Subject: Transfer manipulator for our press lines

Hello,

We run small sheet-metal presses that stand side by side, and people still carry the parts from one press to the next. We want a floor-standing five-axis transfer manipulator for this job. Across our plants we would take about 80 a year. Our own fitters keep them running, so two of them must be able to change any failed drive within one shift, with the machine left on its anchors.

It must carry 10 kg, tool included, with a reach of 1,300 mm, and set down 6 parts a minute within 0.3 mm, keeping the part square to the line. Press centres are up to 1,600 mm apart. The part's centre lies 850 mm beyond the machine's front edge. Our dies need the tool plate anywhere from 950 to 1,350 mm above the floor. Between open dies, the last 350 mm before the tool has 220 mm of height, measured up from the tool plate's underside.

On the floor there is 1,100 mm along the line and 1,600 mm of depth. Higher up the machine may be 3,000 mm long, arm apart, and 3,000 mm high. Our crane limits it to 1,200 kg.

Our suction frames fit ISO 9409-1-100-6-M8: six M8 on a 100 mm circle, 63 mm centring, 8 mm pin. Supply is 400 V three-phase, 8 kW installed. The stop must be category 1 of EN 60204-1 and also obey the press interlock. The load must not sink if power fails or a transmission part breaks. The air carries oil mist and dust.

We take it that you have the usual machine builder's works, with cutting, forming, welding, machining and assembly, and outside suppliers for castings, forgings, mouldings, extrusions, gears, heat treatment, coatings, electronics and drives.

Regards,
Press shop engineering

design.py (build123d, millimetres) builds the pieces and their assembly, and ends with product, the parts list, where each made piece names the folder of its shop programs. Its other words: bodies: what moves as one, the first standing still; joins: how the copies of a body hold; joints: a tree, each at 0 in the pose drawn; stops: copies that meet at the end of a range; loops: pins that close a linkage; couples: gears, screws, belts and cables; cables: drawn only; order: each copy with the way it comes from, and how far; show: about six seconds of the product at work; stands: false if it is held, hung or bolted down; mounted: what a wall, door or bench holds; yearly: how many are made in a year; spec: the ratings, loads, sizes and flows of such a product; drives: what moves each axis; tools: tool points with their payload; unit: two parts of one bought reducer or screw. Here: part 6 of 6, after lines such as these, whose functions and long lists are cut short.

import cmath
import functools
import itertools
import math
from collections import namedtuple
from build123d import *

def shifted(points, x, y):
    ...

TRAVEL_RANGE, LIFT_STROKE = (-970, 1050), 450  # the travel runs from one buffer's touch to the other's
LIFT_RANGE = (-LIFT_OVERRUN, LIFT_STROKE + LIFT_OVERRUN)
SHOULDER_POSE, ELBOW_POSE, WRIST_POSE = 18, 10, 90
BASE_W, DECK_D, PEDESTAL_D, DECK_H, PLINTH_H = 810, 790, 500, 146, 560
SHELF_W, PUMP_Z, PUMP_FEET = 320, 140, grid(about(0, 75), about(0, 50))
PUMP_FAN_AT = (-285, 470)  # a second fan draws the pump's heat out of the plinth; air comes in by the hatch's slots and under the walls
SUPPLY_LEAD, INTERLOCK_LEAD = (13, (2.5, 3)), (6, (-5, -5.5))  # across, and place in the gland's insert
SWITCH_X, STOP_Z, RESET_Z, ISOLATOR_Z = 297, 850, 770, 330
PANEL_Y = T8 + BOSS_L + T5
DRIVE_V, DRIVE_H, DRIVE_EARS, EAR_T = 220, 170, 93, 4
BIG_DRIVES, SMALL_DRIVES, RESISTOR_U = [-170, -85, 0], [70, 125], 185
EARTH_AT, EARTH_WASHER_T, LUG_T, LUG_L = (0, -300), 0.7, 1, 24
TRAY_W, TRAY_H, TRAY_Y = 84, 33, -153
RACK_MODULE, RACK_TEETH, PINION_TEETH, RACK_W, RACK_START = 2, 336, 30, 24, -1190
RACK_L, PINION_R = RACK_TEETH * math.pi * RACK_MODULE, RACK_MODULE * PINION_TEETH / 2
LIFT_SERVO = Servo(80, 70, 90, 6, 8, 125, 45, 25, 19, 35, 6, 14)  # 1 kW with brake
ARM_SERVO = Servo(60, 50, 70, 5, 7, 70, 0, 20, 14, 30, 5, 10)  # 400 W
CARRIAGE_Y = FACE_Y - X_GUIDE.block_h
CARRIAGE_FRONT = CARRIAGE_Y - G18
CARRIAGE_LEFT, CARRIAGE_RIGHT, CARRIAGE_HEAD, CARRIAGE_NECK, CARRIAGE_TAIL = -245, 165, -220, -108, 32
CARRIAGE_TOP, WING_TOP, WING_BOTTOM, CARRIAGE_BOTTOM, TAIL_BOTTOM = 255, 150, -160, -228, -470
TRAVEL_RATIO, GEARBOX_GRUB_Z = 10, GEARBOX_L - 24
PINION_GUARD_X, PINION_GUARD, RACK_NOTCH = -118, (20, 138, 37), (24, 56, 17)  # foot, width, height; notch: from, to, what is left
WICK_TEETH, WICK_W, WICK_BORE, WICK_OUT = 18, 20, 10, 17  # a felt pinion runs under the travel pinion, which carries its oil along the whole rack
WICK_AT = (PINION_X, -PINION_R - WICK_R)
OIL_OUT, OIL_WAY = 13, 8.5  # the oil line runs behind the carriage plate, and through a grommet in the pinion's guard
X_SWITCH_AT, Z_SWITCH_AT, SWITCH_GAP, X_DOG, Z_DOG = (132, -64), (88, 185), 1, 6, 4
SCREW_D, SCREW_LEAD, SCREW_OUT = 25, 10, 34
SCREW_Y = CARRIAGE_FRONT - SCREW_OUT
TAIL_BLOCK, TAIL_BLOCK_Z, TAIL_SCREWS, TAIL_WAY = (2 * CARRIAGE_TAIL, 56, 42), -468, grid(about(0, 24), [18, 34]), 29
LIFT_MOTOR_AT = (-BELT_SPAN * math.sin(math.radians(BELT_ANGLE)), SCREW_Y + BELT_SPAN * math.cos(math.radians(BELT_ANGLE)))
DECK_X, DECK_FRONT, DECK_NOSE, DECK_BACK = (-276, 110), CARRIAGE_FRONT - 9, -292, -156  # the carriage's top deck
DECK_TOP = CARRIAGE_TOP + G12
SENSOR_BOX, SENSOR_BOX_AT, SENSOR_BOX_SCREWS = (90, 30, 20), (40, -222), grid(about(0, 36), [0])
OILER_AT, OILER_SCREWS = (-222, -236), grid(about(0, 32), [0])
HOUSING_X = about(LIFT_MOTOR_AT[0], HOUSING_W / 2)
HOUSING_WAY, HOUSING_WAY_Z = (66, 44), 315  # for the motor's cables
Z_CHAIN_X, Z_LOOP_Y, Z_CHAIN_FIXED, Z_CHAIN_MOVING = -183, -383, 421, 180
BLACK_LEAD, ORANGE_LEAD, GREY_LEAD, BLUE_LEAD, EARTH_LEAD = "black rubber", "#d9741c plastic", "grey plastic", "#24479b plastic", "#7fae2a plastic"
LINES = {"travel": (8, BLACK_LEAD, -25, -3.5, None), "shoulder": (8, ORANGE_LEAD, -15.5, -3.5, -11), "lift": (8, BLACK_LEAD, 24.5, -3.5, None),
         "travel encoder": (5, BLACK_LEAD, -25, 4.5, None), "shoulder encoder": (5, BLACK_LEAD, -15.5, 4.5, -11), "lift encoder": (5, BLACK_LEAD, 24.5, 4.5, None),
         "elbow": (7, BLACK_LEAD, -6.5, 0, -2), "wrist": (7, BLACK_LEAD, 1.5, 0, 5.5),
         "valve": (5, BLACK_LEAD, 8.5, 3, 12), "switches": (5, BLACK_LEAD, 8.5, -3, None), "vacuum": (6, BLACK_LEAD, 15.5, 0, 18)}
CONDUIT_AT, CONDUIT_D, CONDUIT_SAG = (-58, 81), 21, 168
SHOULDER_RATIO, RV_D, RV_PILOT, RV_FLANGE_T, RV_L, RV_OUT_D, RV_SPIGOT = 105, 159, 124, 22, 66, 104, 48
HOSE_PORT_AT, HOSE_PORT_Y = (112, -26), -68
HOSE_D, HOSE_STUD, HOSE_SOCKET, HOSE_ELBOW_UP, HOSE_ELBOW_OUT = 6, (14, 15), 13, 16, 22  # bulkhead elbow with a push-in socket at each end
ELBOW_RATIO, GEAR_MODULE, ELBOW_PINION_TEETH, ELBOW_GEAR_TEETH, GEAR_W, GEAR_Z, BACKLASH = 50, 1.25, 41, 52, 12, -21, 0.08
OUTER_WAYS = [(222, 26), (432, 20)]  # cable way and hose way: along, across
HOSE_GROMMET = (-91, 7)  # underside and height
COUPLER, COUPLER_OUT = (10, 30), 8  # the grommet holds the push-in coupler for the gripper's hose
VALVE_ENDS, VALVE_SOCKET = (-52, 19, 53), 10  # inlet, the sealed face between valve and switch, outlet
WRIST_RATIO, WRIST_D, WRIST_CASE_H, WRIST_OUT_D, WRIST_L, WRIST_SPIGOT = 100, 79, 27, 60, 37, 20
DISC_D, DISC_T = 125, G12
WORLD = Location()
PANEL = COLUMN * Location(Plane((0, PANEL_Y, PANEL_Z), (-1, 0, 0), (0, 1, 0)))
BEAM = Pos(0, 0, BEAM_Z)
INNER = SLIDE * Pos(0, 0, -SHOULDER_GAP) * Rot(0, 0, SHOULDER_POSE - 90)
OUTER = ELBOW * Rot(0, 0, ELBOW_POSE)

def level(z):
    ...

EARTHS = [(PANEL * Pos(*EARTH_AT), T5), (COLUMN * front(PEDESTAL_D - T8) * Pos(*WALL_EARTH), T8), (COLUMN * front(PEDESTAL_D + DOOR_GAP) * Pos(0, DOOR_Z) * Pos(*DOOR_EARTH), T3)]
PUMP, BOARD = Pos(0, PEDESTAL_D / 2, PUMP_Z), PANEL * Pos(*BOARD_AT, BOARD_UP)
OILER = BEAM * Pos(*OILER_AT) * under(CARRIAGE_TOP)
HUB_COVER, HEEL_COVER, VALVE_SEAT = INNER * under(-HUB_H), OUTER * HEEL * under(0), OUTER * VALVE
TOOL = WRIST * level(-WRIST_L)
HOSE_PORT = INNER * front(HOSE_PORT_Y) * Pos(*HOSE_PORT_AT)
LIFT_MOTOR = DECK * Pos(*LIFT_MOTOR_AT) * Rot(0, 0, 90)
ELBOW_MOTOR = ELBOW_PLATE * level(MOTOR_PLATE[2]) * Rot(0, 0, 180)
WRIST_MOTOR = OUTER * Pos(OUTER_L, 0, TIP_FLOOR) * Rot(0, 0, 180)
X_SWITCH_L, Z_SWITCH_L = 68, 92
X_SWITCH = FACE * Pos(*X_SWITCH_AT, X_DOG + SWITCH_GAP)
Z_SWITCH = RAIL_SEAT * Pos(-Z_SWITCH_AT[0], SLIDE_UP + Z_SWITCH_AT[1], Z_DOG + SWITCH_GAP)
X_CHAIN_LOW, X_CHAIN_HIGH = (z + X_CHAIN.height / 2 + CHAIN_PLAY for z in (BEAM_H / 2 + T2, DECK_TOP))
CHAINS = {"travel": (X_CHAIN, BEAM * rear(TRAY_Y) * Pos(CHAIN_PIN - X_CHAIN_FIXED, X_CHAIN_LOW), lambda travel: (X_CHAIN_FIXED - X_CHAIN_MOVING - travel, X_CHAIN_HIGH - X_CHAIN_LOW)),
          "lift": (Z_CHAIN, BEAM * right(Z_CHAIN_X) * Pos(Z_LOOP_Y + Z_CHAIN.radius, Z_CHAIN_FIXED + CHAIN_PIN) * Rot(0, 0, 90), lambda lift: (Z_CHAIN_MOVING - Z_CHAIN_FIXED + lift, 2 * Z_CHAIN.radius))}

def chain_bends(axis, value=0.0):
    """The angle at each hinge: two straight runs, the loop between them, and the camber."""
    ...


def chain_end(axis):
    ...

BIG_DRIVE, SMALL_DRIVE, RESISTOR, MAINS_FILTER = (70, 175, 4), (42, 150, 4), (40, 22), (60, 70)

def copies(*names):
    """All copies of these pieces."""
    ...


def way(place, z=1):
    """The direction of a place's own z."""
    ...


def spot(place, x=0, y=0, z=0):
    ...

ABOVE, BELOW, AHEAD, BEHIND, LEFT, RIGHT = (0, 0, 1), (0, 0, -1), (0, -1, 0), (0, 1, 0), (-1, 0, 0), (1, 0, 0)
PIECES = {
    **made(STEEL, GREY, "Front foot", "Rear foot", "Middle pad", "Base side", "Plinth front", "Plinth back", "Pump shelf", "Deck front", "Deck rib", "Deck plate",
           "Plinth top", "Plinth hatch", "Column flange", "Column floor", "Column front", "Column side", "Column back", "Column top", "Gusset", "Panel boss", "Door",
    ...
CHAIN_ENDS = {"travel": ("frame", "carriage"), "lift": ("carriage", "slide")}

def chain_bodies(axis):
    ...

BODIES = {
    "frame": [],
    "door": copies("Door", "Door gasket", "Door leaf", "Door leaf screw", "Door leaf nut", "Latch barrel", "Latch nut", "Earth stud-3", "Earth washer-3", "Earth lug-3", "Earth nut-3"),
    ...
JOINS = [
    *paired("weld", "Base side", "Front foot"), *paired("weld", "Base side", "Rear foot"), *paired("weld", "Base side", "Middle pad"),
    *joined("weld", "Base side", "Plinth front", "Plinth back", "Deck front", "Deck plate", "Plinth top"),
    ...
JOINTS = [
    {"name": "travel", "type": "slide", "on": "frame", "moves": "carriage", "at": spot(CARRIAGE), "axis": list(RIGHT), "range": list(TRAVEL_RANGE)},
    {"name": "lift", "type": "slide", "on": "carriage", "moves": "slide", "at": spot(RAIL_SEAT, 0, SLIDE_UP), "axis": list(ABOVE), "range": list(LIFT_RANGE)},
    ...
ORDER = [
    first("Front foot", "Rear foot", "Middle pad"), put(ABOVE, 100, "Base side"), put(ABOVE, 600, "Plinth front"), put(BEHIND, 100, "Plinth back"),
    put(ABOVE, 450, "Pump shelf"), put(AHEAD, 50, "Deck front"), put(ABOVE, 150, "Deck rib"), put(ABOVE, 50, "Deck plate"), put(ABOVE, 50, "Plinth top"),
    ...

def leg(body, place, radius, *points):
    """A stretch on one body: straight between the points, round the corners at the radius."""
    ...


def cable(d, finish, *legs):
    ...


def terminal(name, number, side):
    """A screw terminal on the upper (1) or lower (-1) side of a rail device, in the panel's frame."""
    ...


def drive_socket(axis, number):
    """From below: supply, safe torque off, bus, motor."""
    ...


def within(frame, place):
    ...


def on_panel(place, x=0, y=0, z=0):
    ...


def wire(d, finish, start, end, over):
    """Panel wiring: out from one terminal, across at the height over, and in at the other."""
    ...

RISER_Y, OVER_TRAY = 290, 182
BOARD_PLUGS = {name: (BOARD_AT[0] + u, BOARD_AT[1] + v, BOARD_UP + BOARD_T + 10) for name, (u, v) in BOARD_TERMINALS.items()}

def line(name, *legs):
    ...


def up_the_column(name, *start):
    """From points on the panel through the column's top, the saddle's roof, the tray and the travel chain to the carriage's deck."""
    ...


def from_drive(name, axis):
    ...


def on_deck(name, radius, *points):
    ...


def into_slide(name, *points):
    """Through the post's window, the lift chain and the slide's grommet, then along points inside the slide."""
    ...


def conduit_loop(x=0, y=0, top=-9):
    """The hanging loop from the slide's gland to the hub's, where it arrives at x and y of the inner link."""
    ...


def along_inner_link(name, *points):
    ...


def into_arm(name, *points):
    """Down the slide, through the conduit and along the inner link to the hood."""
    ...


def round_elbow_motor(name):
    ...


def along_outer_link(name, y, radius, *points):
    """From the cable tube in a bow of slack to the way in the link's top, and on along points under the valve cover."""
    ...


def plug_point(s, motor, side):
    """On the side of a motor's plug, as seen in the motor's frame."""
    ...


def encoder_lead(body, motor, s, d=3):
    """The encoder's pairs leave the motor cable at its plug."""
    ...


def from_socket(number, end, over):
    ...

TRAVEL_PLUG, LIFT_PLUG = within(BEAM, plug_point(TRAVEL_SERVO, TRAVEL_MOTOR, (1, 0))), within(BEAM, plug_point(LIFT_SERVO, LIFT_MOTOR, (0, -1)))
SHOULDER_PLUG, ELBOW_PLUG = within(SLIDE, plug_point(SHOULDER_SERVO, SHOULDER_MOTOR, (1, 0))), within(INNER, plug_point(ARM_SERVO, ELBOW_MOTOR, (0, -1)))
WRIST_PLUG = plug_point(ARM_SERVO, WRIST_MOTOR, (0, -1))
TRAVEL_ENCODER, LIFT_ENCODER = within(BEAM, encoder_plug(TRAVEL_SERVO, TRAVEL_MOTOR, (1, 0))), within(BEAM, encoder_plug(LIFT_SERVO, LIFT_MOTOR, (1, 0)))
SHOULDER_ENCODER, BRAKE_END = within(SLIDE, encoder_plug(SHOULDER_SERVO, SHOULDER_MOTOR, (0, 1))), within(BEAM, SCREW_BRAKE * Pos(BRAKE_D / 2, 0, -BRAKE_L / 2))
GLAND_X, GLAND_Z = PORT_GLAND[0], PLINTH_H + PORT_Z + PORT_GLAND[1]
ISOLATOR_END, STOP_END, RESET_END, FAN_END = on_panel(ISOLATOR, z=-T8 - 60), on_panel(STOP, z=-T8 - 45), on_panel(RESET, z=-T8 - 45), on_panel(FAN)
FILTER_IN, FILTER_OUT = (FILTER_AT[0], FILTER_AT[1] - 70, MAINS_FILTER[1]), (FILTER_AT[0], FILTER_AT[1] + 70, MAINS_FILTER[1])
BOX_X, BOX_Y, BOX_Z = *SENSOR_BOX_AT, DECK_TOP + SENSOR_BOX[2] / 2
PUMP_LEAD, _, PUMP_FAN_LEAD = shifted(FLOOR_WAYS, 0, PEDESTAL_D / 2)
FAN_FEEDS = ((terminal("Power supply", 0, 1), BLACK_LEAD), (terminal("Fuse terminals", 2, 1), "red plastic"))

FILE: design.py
HOSE_X, OIL_X, OIL_Y = OUTER_WAYS[1][0], PINION_GUARD_X + 18, CARRIAGE_Y + OIL_OUT
SCREW_BRAKE_PLUG = within(BEAM, plug_point(LIFT_SERVO, LIFT_MOTOR, (-1, 0)))
ENCODER_LANE, BRAKE_LANE = LIFT_MOTOR_AT[0] - 26, LIFT_MOTOR_AT[0] + 24  # inside the housing, on each side of the motor's plug


def world(u, v, z):
    return tuple((PANEL * Pos(u, v, z)).position)


def earth_lead(number, over, *slack):
    """From an earth terminal of the strip, by points of slack in the stud's frame, into the lug's barrel."""
    (face, _), start, up = EARTHS[number], terminal("Terminal strip", 4 + number, -1), EARTH_WASHER_T + 3
    run = leg("frame", face, 13, *(within(face, PANEL * Pos(*p)) for p in (start, (*start[:2], over))), *slack, (0, LUG_L + 40, up), (0, LUG_L - 6, up))
    return cable(4, EARTH_LEAD, run[:-3], [["door" if number == 2 else "frame", *mark[1:]] for mark in run[-3:]])


def pump_fan_wire(start, finish, aside):
    """From a terminal on the panel, down through the column's floor, to the hub of the plinth's fan."""
    (x, y), (fan_x, z) = shifted([PUMP_FAN_LEAD, PUMP_FAN_AT], aside, 0)
    return cable(2, finish, leg("frame", WORLD, 10, world(*start), world(*start[:2], 190), (x, y, PLINTH_H + 90), (x, y, z), (fan_x, PEDESTAL_D - 50, z), (fan_x, PEDESTAL_D, z)))


def lead_through_gland(lead):
    x, z = lead[1]
    return GLAND_X + x, GLAND_Z + z


(SUPPLY_X, SUPPLY_Z), (INTERLOCK_X, INTERLOCK_Z) = lead_through_gland(SUPPLY_LEAD), lead_through_gland(INTERLOCK_LEAD)

# Supply rails
#   400 V 3~ with N and PE, 16 A: supply lead 5 x 2.5 mm2 > isolator > mains filter > breaker C20 > two contactors in series > terminal strip > the large drives.
#   230 V, 6 A: terminal strip > drive breaker C10 > the small drives.    230 V, 4 A: control breaker C6 > 24 V supply and vacuum pump, which so keeps the blank after a stop.
#   Earth: supply lead > terminal strip > studs on panel, column and door; carriage, slide and links by the earth cores of their motors.
#   24 V, 10 A: power supply > fuse terminals > PLC and fibre module (3 A), stop circuit (3 A), the fans of column and plinth (0.5 A); power supply > interface board (fused 2 A).
# Motors; the large ones have a power cable and an encoder cable, the small ones a hybrid cable
#   travel 2 kW, 15 A peak: large drive 1, 4 x 1 mm2.    lift 1 kW, 9 A peak: large drive 2, 4 x 0.75 mm2 and the brakes' pair.    shoulder 1.5 kW, 13 A peak: large drive 3, 4 x 1 mm2.
#   elbow and wrist 400 W, 8 A peak: small drives 1 and 2, 4 x 0.5 mm2.
#   The large drives share a DC link and its braking resistor, whose thermal switch lies in the contactors' coil circuit. Each small drive has a resistor of its own inside.
# Stop, category 1 of EN 60204-1: the stop button (two channels) or the press's interlock (red lead) opens the safety relay.
#   At once its instant contacts call every drive's quick stop: from full speed the travel halts in 0.11 s and 80 mm, the arm in 0.3 s.
#   After 0.5 s its delayed contacts drop safe torque off, both contactors and the brakes. A drive that trips or loses power shorts its motor through its dynamic brake.
#   Only the reset button closes the relay again, and only if both contactors' mirror contacts show them open.
# Lift brakes, on the motor and on the screw, 24 V 0.5 A each: delayed contact > channel 1 of the interface board > a pair in the lift motor's cable; they close without power.
#   The lift drive's brake output works that channel, and drops it on a trip or if the slide's weight goes missing from the belt. A 28 V suppressor diode across the coils closes them in 30 ms.
# Vacuum valve 24 V 0.13 A: channel 2 of the board. The valve line's four cores also bring 0 V to the vacuum switch and its signal back, by the board to a PLC input.
# Travel and lift switches: sensor box on the deck, switch line, the overtravel inputs of their drives, which brake at peak torque.
# Vacuum: pump with check valve > hose > bulkhead elbow on the inner link > valve and switch > push-in coupler under the outer link, which takes the gripper's coiled hose.
# At the elbow the wrist cable, valve line and hose are torsion grade (360 degrees a metre) and lie loose for 0.55 m, from the hood to the valve cover.
CABLES = [
    *[line(name, from_drive(name, 0), on_deck(name, 3.1 * LINES[name][0], (Z_CHAIN_X - 34, TRAY_Y + LINES[name][2], X_CHAIN_HIGH - LINES[name][3]), (-244 - 2 * down, DECK_NOSE - 14, X_CHAIN_HIGH - LINES[name][3]),
                                              (-236 - 2 * down, -318, 30), (-262 - 2 * down, -430, 22), (-262 - 2 * down, *plug[1:]), plug))
      for name, down, plug in (("travel", 0, TRAVEL_PLUG), ("travel encoder", 4, TRAVEL_ENCODER))],
    line("lift", from_drive("lift", 1), on_deck("lift", 26, (LIFT_PLUG[0], TRAY_Y + 24.5, X_CHAIN_HIGH + 3.5), (*LIFT_PLUG[:2], HOUSING_WAY_Z + 8), LIFT_PLUG)),
    line("lift encoder", from_drive("lift encoder", 1), on_deck("lift encoder", 16, (ENCODER_LANE, TRAY_Y + 24.5, X_CHAIN_HIGH - 4.5), (ENCODER_LANE, LIFT_ENCODER[1], HOUSING_WAY_Z + 16),
                                                                (ENCODER_LANE, *LIFT_ENCODER[1:]), LIFT_ENCODER)),
    line("shoulder", from_drive("shoulder", 2), into_slide("shoulder", (SHOULDER_PLUG[0], 52, 380), (SHOULDER_PLUG[0], 52, SHOULDER_PLUG[2]), SHOULDER_PLUG)),
    line("shoulder encoder", from_drive("shoulder encoder", 2), into_slide("shoulder encoder", (*SHOULDER_ENCODER[:2], 380), SHOULDER_ENCODER)),
    line("elbow", from_drive("elbow", 3), into_arm("elbow", (ELBOW_PLUG[0], 0, 20), ELBOW_PLUG)),
    line("wrist", from_drive("wrist", 4), into_arm("wrist", *round_elbow_motor("wrist")),
         along_outer_link("wrist", 0, 21, (-76, 14, 7), (84, 14, 7), within(VALVE_SEAT, WRIST_PLUG * Pos(0, 0, -31)), within(VALVE_SEAT, WRIST_PLUG))),
    line("valve", up_the_column("valve", BOARD_PLUGS["valve"], (*BOARD_PLUGS["valve"][:2], RISER_Y - PANEL_Y)), into_arm("valve", *round_elbow_motor("valve")),
         along_outer_link("valve", 7, 15, (-80, 23, 7), (-62, 23, 7), (-18, 23, 34), (-18, -3, 34))),
    line("switches", up_the_column("switches", drive_socket(0, 2), (*drive_socket(0, 2)[:2], RISER_Y - PANEL_Y)),
         on_deck("switches", 16, (HOUSING_X[1] + 20, TRAY_Y + 8.5, X_CHAIN_HIGH + 3), (HOUSING_X[1] + 20, BOX_Y, BOX_Z), (BOX_X - SENSOR_BOX[0] / 2, BOX_Y, BOX_Z))),
    line("vacuum", up_the_column("vacuum", on_panel(PUMP, z=186), on_panel(PUMP, z=500), (20, -300, RISER_Y), (20, 250, RISER_Y)),
         into_slide("vacuum", (62, -70, 520), (62, -70, 330), (0, -70, 330), (0, -70, 460), (-68, -68, 460), (-68, -68, 88), (-62, -104, 74)),  # the loop pays out as the shoulder turns
         leg("inner link", HOSE_PORT, 0, (0, 40, HOSE_ELBOW_UP), (0, HOSE_ELBOW_OUT - HOSE_SOCKET, HOSE_ELBOW_UP))),
    line("vacuum", leg("inner link", INNER, 19, within(INNER, HOSE_PORT * level(HOSE_SOCKET - HOSE_STUD[1])), (HOSE_PORT_AT[0], 10, HOSE_PORT_AT[1]), *along_inner_link("vacuum", *round_elbow_motor("vacuum"))),
         along_outer_link("vacuum", -7, 18, (-78, -12, 7), (VALVE_ENDS[0], -12, 7))),
    line("vacuum", leg("outer link", OUTER, 18, within(OUTER, VALVE_SEAT * Pos(VALVE_ENDS[2], -12, 6)), within(OUTER, VALVE_SEAT * Pos(VALVE_ENDS[2] + 18, -12, 6)), (HOSE_X, 0, -35),
                       (HOSE_X, 0, HOSE_GROMMET[0] - COUPLER_OUT + COUPLER[1] - HOSE_SOCKET))),
    cable(3, BLACK_LEAD, leg("outer link", VALVE_SEAT, 10, (-8, -12, 46), (-8, -12, 58), (36, -12, 58), (36, -12, 34))),
    cable(CONDUIT_D, BLACK_LEAD, conduit_loop()),
    encoder_lead("inner link", ELBOW_MOTOR, ARM_SERVO),
    cable(3, BLACK_LEAD, leg("outer link", WRIST_MOTOR, 9.5, (36, 7.8, 58), (36, 20, 58), (36, 20, 106), (33, 0, 106), (33, 0, 87))),  # wrist encoder
    cable(3, BLACK_LEAD, leg("carriage", LIFT_MOTOR, 10, (51, 0, 119.4), (51, 0, 147), (40, 0, 147))),  # motor's brake
    cable(4, BLACK_LEAD, leg("carriage", BEAM, 13, SCREW_BRAKE_PLUG, (BRAKE_LANE, *SCREW_BRAKE_PLUG[1:]), (BRAKE_LANE, SCREW_BRAKE_PLUG[1], HOUSING_WAY_Z), (BRAKE_LANE, DECK_BACK + 20, HOUSING_WAY_Z - 8),
                             (0, DECK_BACK + 20, DECK_TOP + 30), (DECK_X[1] + 6, DECK_BACK - 20, DECK_TOP + 20),
                             (DECK_X[1] + 6, CARRIAGE_FRONT - 4, DECK_TOP + 20), (DECK_X[1] + 6, CARRIAGE_FRONT - 4, CARRIAGE_BOTTOM + 30), (CARRIAGE_TAIL + 14, CARRIAGE_FRONT - 4, CARRIAGE_BOTTOM),
                             (CARRIAGE_TAIL + 14, CARRIAGE_FRONT - 4, TAIL_BLOCK_Z + 40), (CARRIAGE_TAIL + 14, SCREW_Y, TAIL_BLOCK_Z + 10), (CARRIAGE_TAIL + 14, *BRAKE_END[1:]), BRAKE_END)),  # screw's brake
    cable(4, BLACK_LEAD, leg("carriage", BEAM, 13, within(BEAM, X_SWITCH * level(X_SWITCH_L + 6)), (X_SWITCH_AT[0], -310, X_SWITCH_AT[1]), (X_SWITCH_AT[0], -286, 100), (BOX_X + 20, -292, BOX_Z),
                             (BOX_X + 20, BOX_Y - SENSOR_BOX[1] / 2, BOX_Z))),
    cable(4, BLACK_LEAD, leg("carriage", BEAM, 13, within(BEAM, Z_SWITCH * level(Z_SWITCH_L + 6)), (Z_SWITCH_AT[0], BOX_Y, Z_SWITCH_AT[1]), (DECK_X[1] + 14, BOX_Y, Z_SWITCH_AT[1]),
                             (DECK_X[1] + 14, BOX_Y, BOX_Z), (BOX_X + SENSOR_BOX[0] / 2, BOX_Y, BOX_Z))),
    cable(4, "white plastic", leg("carriage", BEAM, 13, within(BEAM, OILER * Pos(24, 0, 16)), (OILER_AT[0] + 55, OILER_AT[1], CARRIAGE_TOP - 16), (OILER_AT[0] + 55, OIL_Y, WING_TOP + 10),
                                  (OIL_X, OIL_Y, WING_TOP + 10), (OIL_X, OIL_Y, WICK_AT[1]), (WICK_AT[0] + 6.5, OIL_Y, WICK_AT[1]))),  # oil for rack and pinion; blocks and ball nut carry their own
    # supply lead and interlock lead
    cable(SUPPLY_LEAD[0], BLACK_LEAD, leg("frame", WORLD, 42, (432, 900, 6.5), (432, 420, 6.5), (432, 120, 190), (432, -28, 228), (290, -28, 248), (196, -28, 320), (160, -28, 450), (140, -34, 585),
                              (SUPPLY_X, -82, SUPPLY_Z), (SUPPLY_X, 330, SUPPLY_Z), (SWITCH_X, 330, PLINTH_H + ISOLATOR_Z - 8), world(ISOLATOR_END[0], ISOLATOR_END[1] - 8, ISOLATOR_END[2]))),
    cable(INTERLOCK_LEAD[0], "#8c2020 plastic", leg("frame", WORLD, 24, (416, 900, 3), (416, 620, 3), (416, 400, 30), (416, -24, 152), (335, -24, 153), (213, -24, 225), (139, -24, 345), (129, -24, 488), (100, -28, 600),
                                    (INTERLOCK_X, -52, INTERLOCK_Z), (INTERLOCK_X, 215, INTERLOCK_Z), world(*terminal("Safety relay", 0, -1)[:2], 174), world(*terminal("Safety relay", 0, -1)))),
    # 400 V and 230 V
    wire(9, BLACK_LEAD, (ISOLATOR_END[0], ISOLATOR_END[1] + 8, ISOLATOR_END[2]), FILTER_IN, 200),
    wire(9, BLACK_LEAD, FILTER_OUT, terminal("Breaker", 1, 1), 150),
    wire(7, BLACK_LEAD, terminal("Breaker", 1, -1), terminal("Main contactor", 2, -1), 115),
    wire(7, BLACK_LEAD, terminal("Main contactor", 1, 1), terminal("Second contactor", 2, 1), 115),
    wire(7, BLACK_LEAD, terminal("Second contactor", 2, -1), terminal("Terminal strip", 2, -1), 115),
    *[wire(7, BLACK_LEAD, terminal("Terminal strip", 1 + 2 * axis, 1), drive_socket(axis, 0), 215) for axis in range(3)],
    wire(6, BLACK_LEAD, terminal("Terminal strip", 8, 1), terminal("Drive breaker", 0, -1), 105), *[wire(6, BLACK_LEAD, terminal("Drive breaker", axis - 2, 1), drive_socket(axis, 0), 215) for axis in (3, 4)],
    wire(5, BLACK_LEAD, terminal("Breaker", 2, 1), terminal("Control breaker", 2, 1), 100), wire(5, BLACK_LEAD, terminal("Control breaker", 0, -1), terminal("Power supply", 3, -1), 135),
    *[wire(5, BLACK_LEAD, (a + 24, DRIVE_V - 55, BIG_DRIVE[1]), (b - 24, DRIVE_V - 55, BIG_DRIVE[1]), 200) for a, b in zip(BIG_DRIVES, BIG_DRIVES[1:])],
    wire(5, BLACK_LEAD, (BIG_DRIVES[-1] + 24, DRIVE_V - 55, BIG_DRIVE[1]), (RESISTOR_U, DRIVE_V - 70, RESISTOR[1]), 225),
    cable(7, BLACK_LEAD, leg("frame", WORLD, 24, world(*terminal("Control breaker", 2, -1)), world(*terminal("Control breaker", 2, -1)[:2], 110), (*PUMP_LEAD, PLINTH_H + 90),
                             (*PUMP_LEAD, PUMP_Z + 72), (PUMP_LEAD[0], PEDESTAL_D / 2 - 54, PUMP_Z + 72))),
    wire(4, EARTH_LEAD, (ISOLATOR_END[0] + 9, *ISOLATOR_END[1:]), terminal("Terminal strip", 7, -1), 220),
    earth_lead(0, 70, (-30, 84, 50)), earth_lead(1, 130, (30, 100, 60)), earth_lead(2, 120, (-40, -90, 150), (-50, -90, 50), (-40, 90, 50)),  # the door's with a loop for its swing
    # 24 V, signals and the stop circuit
    wire(4, BLUE_LEAD, terminal("Power supply", 4, -1), terminal("Fuse terminals", 1, -1), 138),
    wire(4, BLUE_LEAD, terminal("Fuse terminals", 0, 1), terminal("PLC", 0, 1), 130), wire(4, BLUE_LEAD, terminal("Fuse terminals", 1, 1), terminal("Safety relay", 0, 1), 140),
    wire(4, BLUE_LEAD, terminal("Power supply", 2, 1), BOARD_PLUGS["supply"], 150), wire(3, BLUE_LEAD, terminal("PLC", 8, 1), terminal("Fibre module", 0, 1), 100),
    wire(4, GREY_LEAD, terminal("PLC", 9, -1), BOARD_PLUGS["signals"], 130), wire(3, BLUE_LEAD, BOARD_PLUGS["contact"], terminal("Safety relay", 3, -1), 145),
    wire(3, GREY_LEAD, drive_socket(1, 2), BOARD_PLUGS["signals"], 240), wire(3, GREY_LEAD, BOARD_PLUGS["report"], terminal("PLC", 10, -1), 122),
    wire(3, BLACK_LEAD, BOARD_PLUGS["sensor"], BOARD_PLUGS["valve"], 45),  # two cores of the valve line
    wire(3, BLUE_LEAD, BOARD_PLUGS["brake"], (BIG_DRIVES[1] + 8, *drive_socket(1, 3)[1:]), 232),
    *[cable(2, finish, leg("frame", PANEL, 10, start, (*start[:2], FAN_END[2] + 4 * k), (FAN_END[0] - 60, FAN_END[1], FAN_END[2] + 4 * k),
                           (*FAN_END[:2], FAN_END[2] + 4 * k))) for k, (start, finish) in enumerate(FAN_FEEDS)],
    *[pump_fan_wire(*feed, aside) for feed, aside in zip(FAN_FEEDS, (1.2, -1.2))],
    wire(4, BLUE_LEAD, STOP_END, terminal("Safety relay", 1, 1), 270), wire(3, BLUE_LEAD, RESET_END, terminal("Safety relay", 0, 1), 280),
    # mirror contacts, the resistor's thermal switch, and the quick stop, which runs on from drive to drive beside safe torque off
    wire(3, BLUE_LEAD, terminal("Main contactor", 0, -1), terminal("Second contactor", 0, -1), 106), wire(3, BLUE_LEAD, terminal("Second contactor", 3, 1), terminal("Safety relay", 0, -1), 120),
    wire(3, BLUE_LEAD, (RESISTOR_U + 10, DRIVE_V - 50, RESISTOR[1]), terminal("Main contactor", 0, 1), 245), wire(3, BLUE_LEAD, terminal("Safety relay", 3, 1), drive_socket(3, 1), 195),
    wire(3, BLUE_LEAD, terminal("Safety relay", 1, -1), terminal("Main contactor", 3, 1), 128), wire(3, BLUE_LEAD, terminal("Safety relay", 2, -1), terminal("Second contactor", 0, 1), 134),
    wire(3, BLUE_LEAD, terminal("Safety relay", 2, 1), drive_socket(4, 1), 200), wire(4, GREY_LEAD, terminal("PLC", 3, 1), drive_socket(0, 2), 235),
    *[wire(3, finish, drive_socket(axis, number), drive_socket(axis + 1, number), 203) for axis in range(4) for number, finish in ((1, BLUE_LEAD), (2, GREY_LEAD))],
    from_socket(0, terminal("PLC", 1, -1), 160), from_socket(1, terminal("PLC", 3, -1), 168), from_socket(2, terminal("PLC", 5, -1), 176), from_socket(3, terminal("Fibre module", 0, -1), 160),
]


def show(*poses):
    """Poses are travel, lift, shoulder and elbow from straight ahead, and seconds. The wrist turns back, so that the blank stays square, and the chains roll along."""
    steps, last, drawn = [], (0, 0, SHOULDER_POSE, ELBOW_POSE), {axis: chain_bends(axis) for axis in CHAINS}
    for *goal, seconds in poses:
        count = max(math.ceil(abs(goal[0] - last[0]) / 30), math.ceil(abs(goal[1] - last[1]) / 30), 1)
        for k in range(1, count + 1):
            travel, lift, shoulder, elbow = (a + (b - a) * k / count for a, b in zip(last, goal))
            move = {"travel": travel, "lift": lift, "shoulder": shoulder - SHOULDER_POSE, "elbow": elbow - ELBOW_POSE, "wrist": SHOULDER_POSE + ELBOW_POSE - shoulder - elbow}
            for axis, (c, *_) in CHAINS.items():
                rolled = chain_bends(axis, move[axis])[:-len(c.camber)] + [None if bend else 0 for bend in c.camber]
                move.update({name: bend - was for name, bend, was in zip(chain_bodies(axis), rolled, drawn[axis]) if bend is not None})
            share = (math.acos(1 - 2 * k / count) - math.acos(1 - 2 * (k - 1) / count)) / math.pi
            steps.append({"move": {name: round(value, 3) for name, value in move.items()}, "seconds": round(seconds * share, 3), "steady": count > 1})
        last = goal
    return steps


product = {
    "name": "Pedestal truss joint manipulator",
    "yearly": 80,
    "pieces": PIECES,
    "bodies": BODIES,
    "joins": JOINS,
    "joints": JOINTS,
    "stops": [{"joint": "travel", "at": TRAVEL_RANGE[0], "between": ["Striker-1", "Buffer pad-1"]},
              {"joint": "travel", "at": TRAVEL_RANGE[1], "between": ["Striker-2", "Buffer pad-2"]},
              {"joint": "lift", "at": LIFT_RANGE[0], "between": ["Ball nut-1", "Lift buffer-1"]},
              {"joint": "lift", "at": LIFT_RANGE[1], "between": ["Ball nut-1", "Lift buffer-2"]},
              {"joint": "door", "at": 0, "between": ["Door gasket-1", "Column back-1"]}],

    "couples": [{"follows": "travel pinion", "drive": "travel", "ratio": math.degrees(1 / PINION_R), "between": ["Travel pinion-1", "Rack-1"]},
                {"follows": "rack wick", "drive": "travel pinion", "ratio": PINION_TEETH / WICK_TEETH, "between": ["Rack wick-1", "Travel pinion-1"]},
                {"follows": "travel rotor", "drive": "travel pinion", "ratio": TRAVEL_RATIO, "between": ["Gearbox input-1", "Gearbox output-1"], "unit": True},
                {"follows": "lift screw", "drive": "lift", "ratio": -360 / SCREW_LEAD, "between": ["Ball screw-1", "Ball nut-1"], "unit": True},
                {"follows": "lift rotor", "drive": "lift screw", "between": ["Pulley-1", "Screw pulley-1"], "belt": "Lift belt-1"},
                {"follows": "shoulder rotor", "drive": "shoulder", "ratio": SHOULDER_RATIO, "between": ["Shoulder input-1", "Shoulder output-1"], "unit": True},
                {"follows": "elbow shaft", "drive": "elbow", "ratio": -ELBOW_RATIO, "between": ["Elbow wave generator-1", "Elbow output-1"], "unit": True},
                {"follows": "elbow rotor", "drive": "elbow shaft", "ratio": -ELBOW_GEAR_TEETH / ELBOW_PINION_TEETH, "between": ["Elbow pinion-1", "Elbow gear-1"]},
                {"follows": "wrist rotor", "drive": "wrist", "ratio": -WRIST_RATIO, "between": ["Wrist wave generator-1", "Wrist output-1"], "unit": True}],
    # Ratings are the lesser of motor x ratio x efficiency and what the reducer bears. The controller gives the rotary axes 0.4 s to full speed, which asks up to 115 N m of the elbow.
    "drives": [{"joint": "travel", "by": ["Travel stator-1", "Travel rotor-1"], "rated": 2000, "peak": 4000, "speed": 1500},
               {"joint": "lift", "by": ["Lift stator-1", "Lift rotor-1"], "rated": 1700, "peak": 5100, "speed": 500, "brake": True},
               {"joint": "shoulder", "by": ["Shoulder stator-1", "Shoulder rotor-1"], "rated": 400, "peak": 1000, "speed": 171.4},
               {"joint": "elbow", "by": ["Arm stator-1", "Arm rotor-1"], "rated": 51, "peak": 127, "speed": 283.9},
               {"joint": "wrist", "by": ["Arm stator-2", "Arm rotor-2"], "rated": 31, "peak": 70, "speed": 191.4}],
    "tools": [{"on": "Tool disc-1", "at": spot(TOOL, z=-DISC_T), "payload_kg": 10}],
    "loops": [{"between": [chain_bodies(axis)[-1], ends[1]], "at": spot(chain_end(axis)), "axis": way(chain_end(axis))} for axis, ends in CHAIN_ENDS.items()],
    "cables": CABLES,
    "order": ORDER,
    "show": show((-540, 210, -36, 110, 1.0), (-540, 210, 0, 0, 0.7), (-540, 0, 0, 0, 0.6), (-540, 240, 0, 0, 0.7), (-540, 240, -38, 135, 0.7),
                 (600, 240, -38, 135, 1.3), (600, 240, 0, 0, 0.7), (600, 30, 0, 0, 0.6), (0, 0, SHOULDER_POSE, ELBOW_POSE, 1.0)),
    "stands": False,
    "mounted": copies("Front foot", "Rear foot"),
    "spec": {"grams": 900000, "volts": 400, "watts": 8000, "mates": [["Tool disc-1", "PCD 100"]],
             "loads": [{"on": "Tool disc-1", "newtons": 100, "way": list(BELOW), "at": spot(TOOL, z=-DISC_T)}]},
}
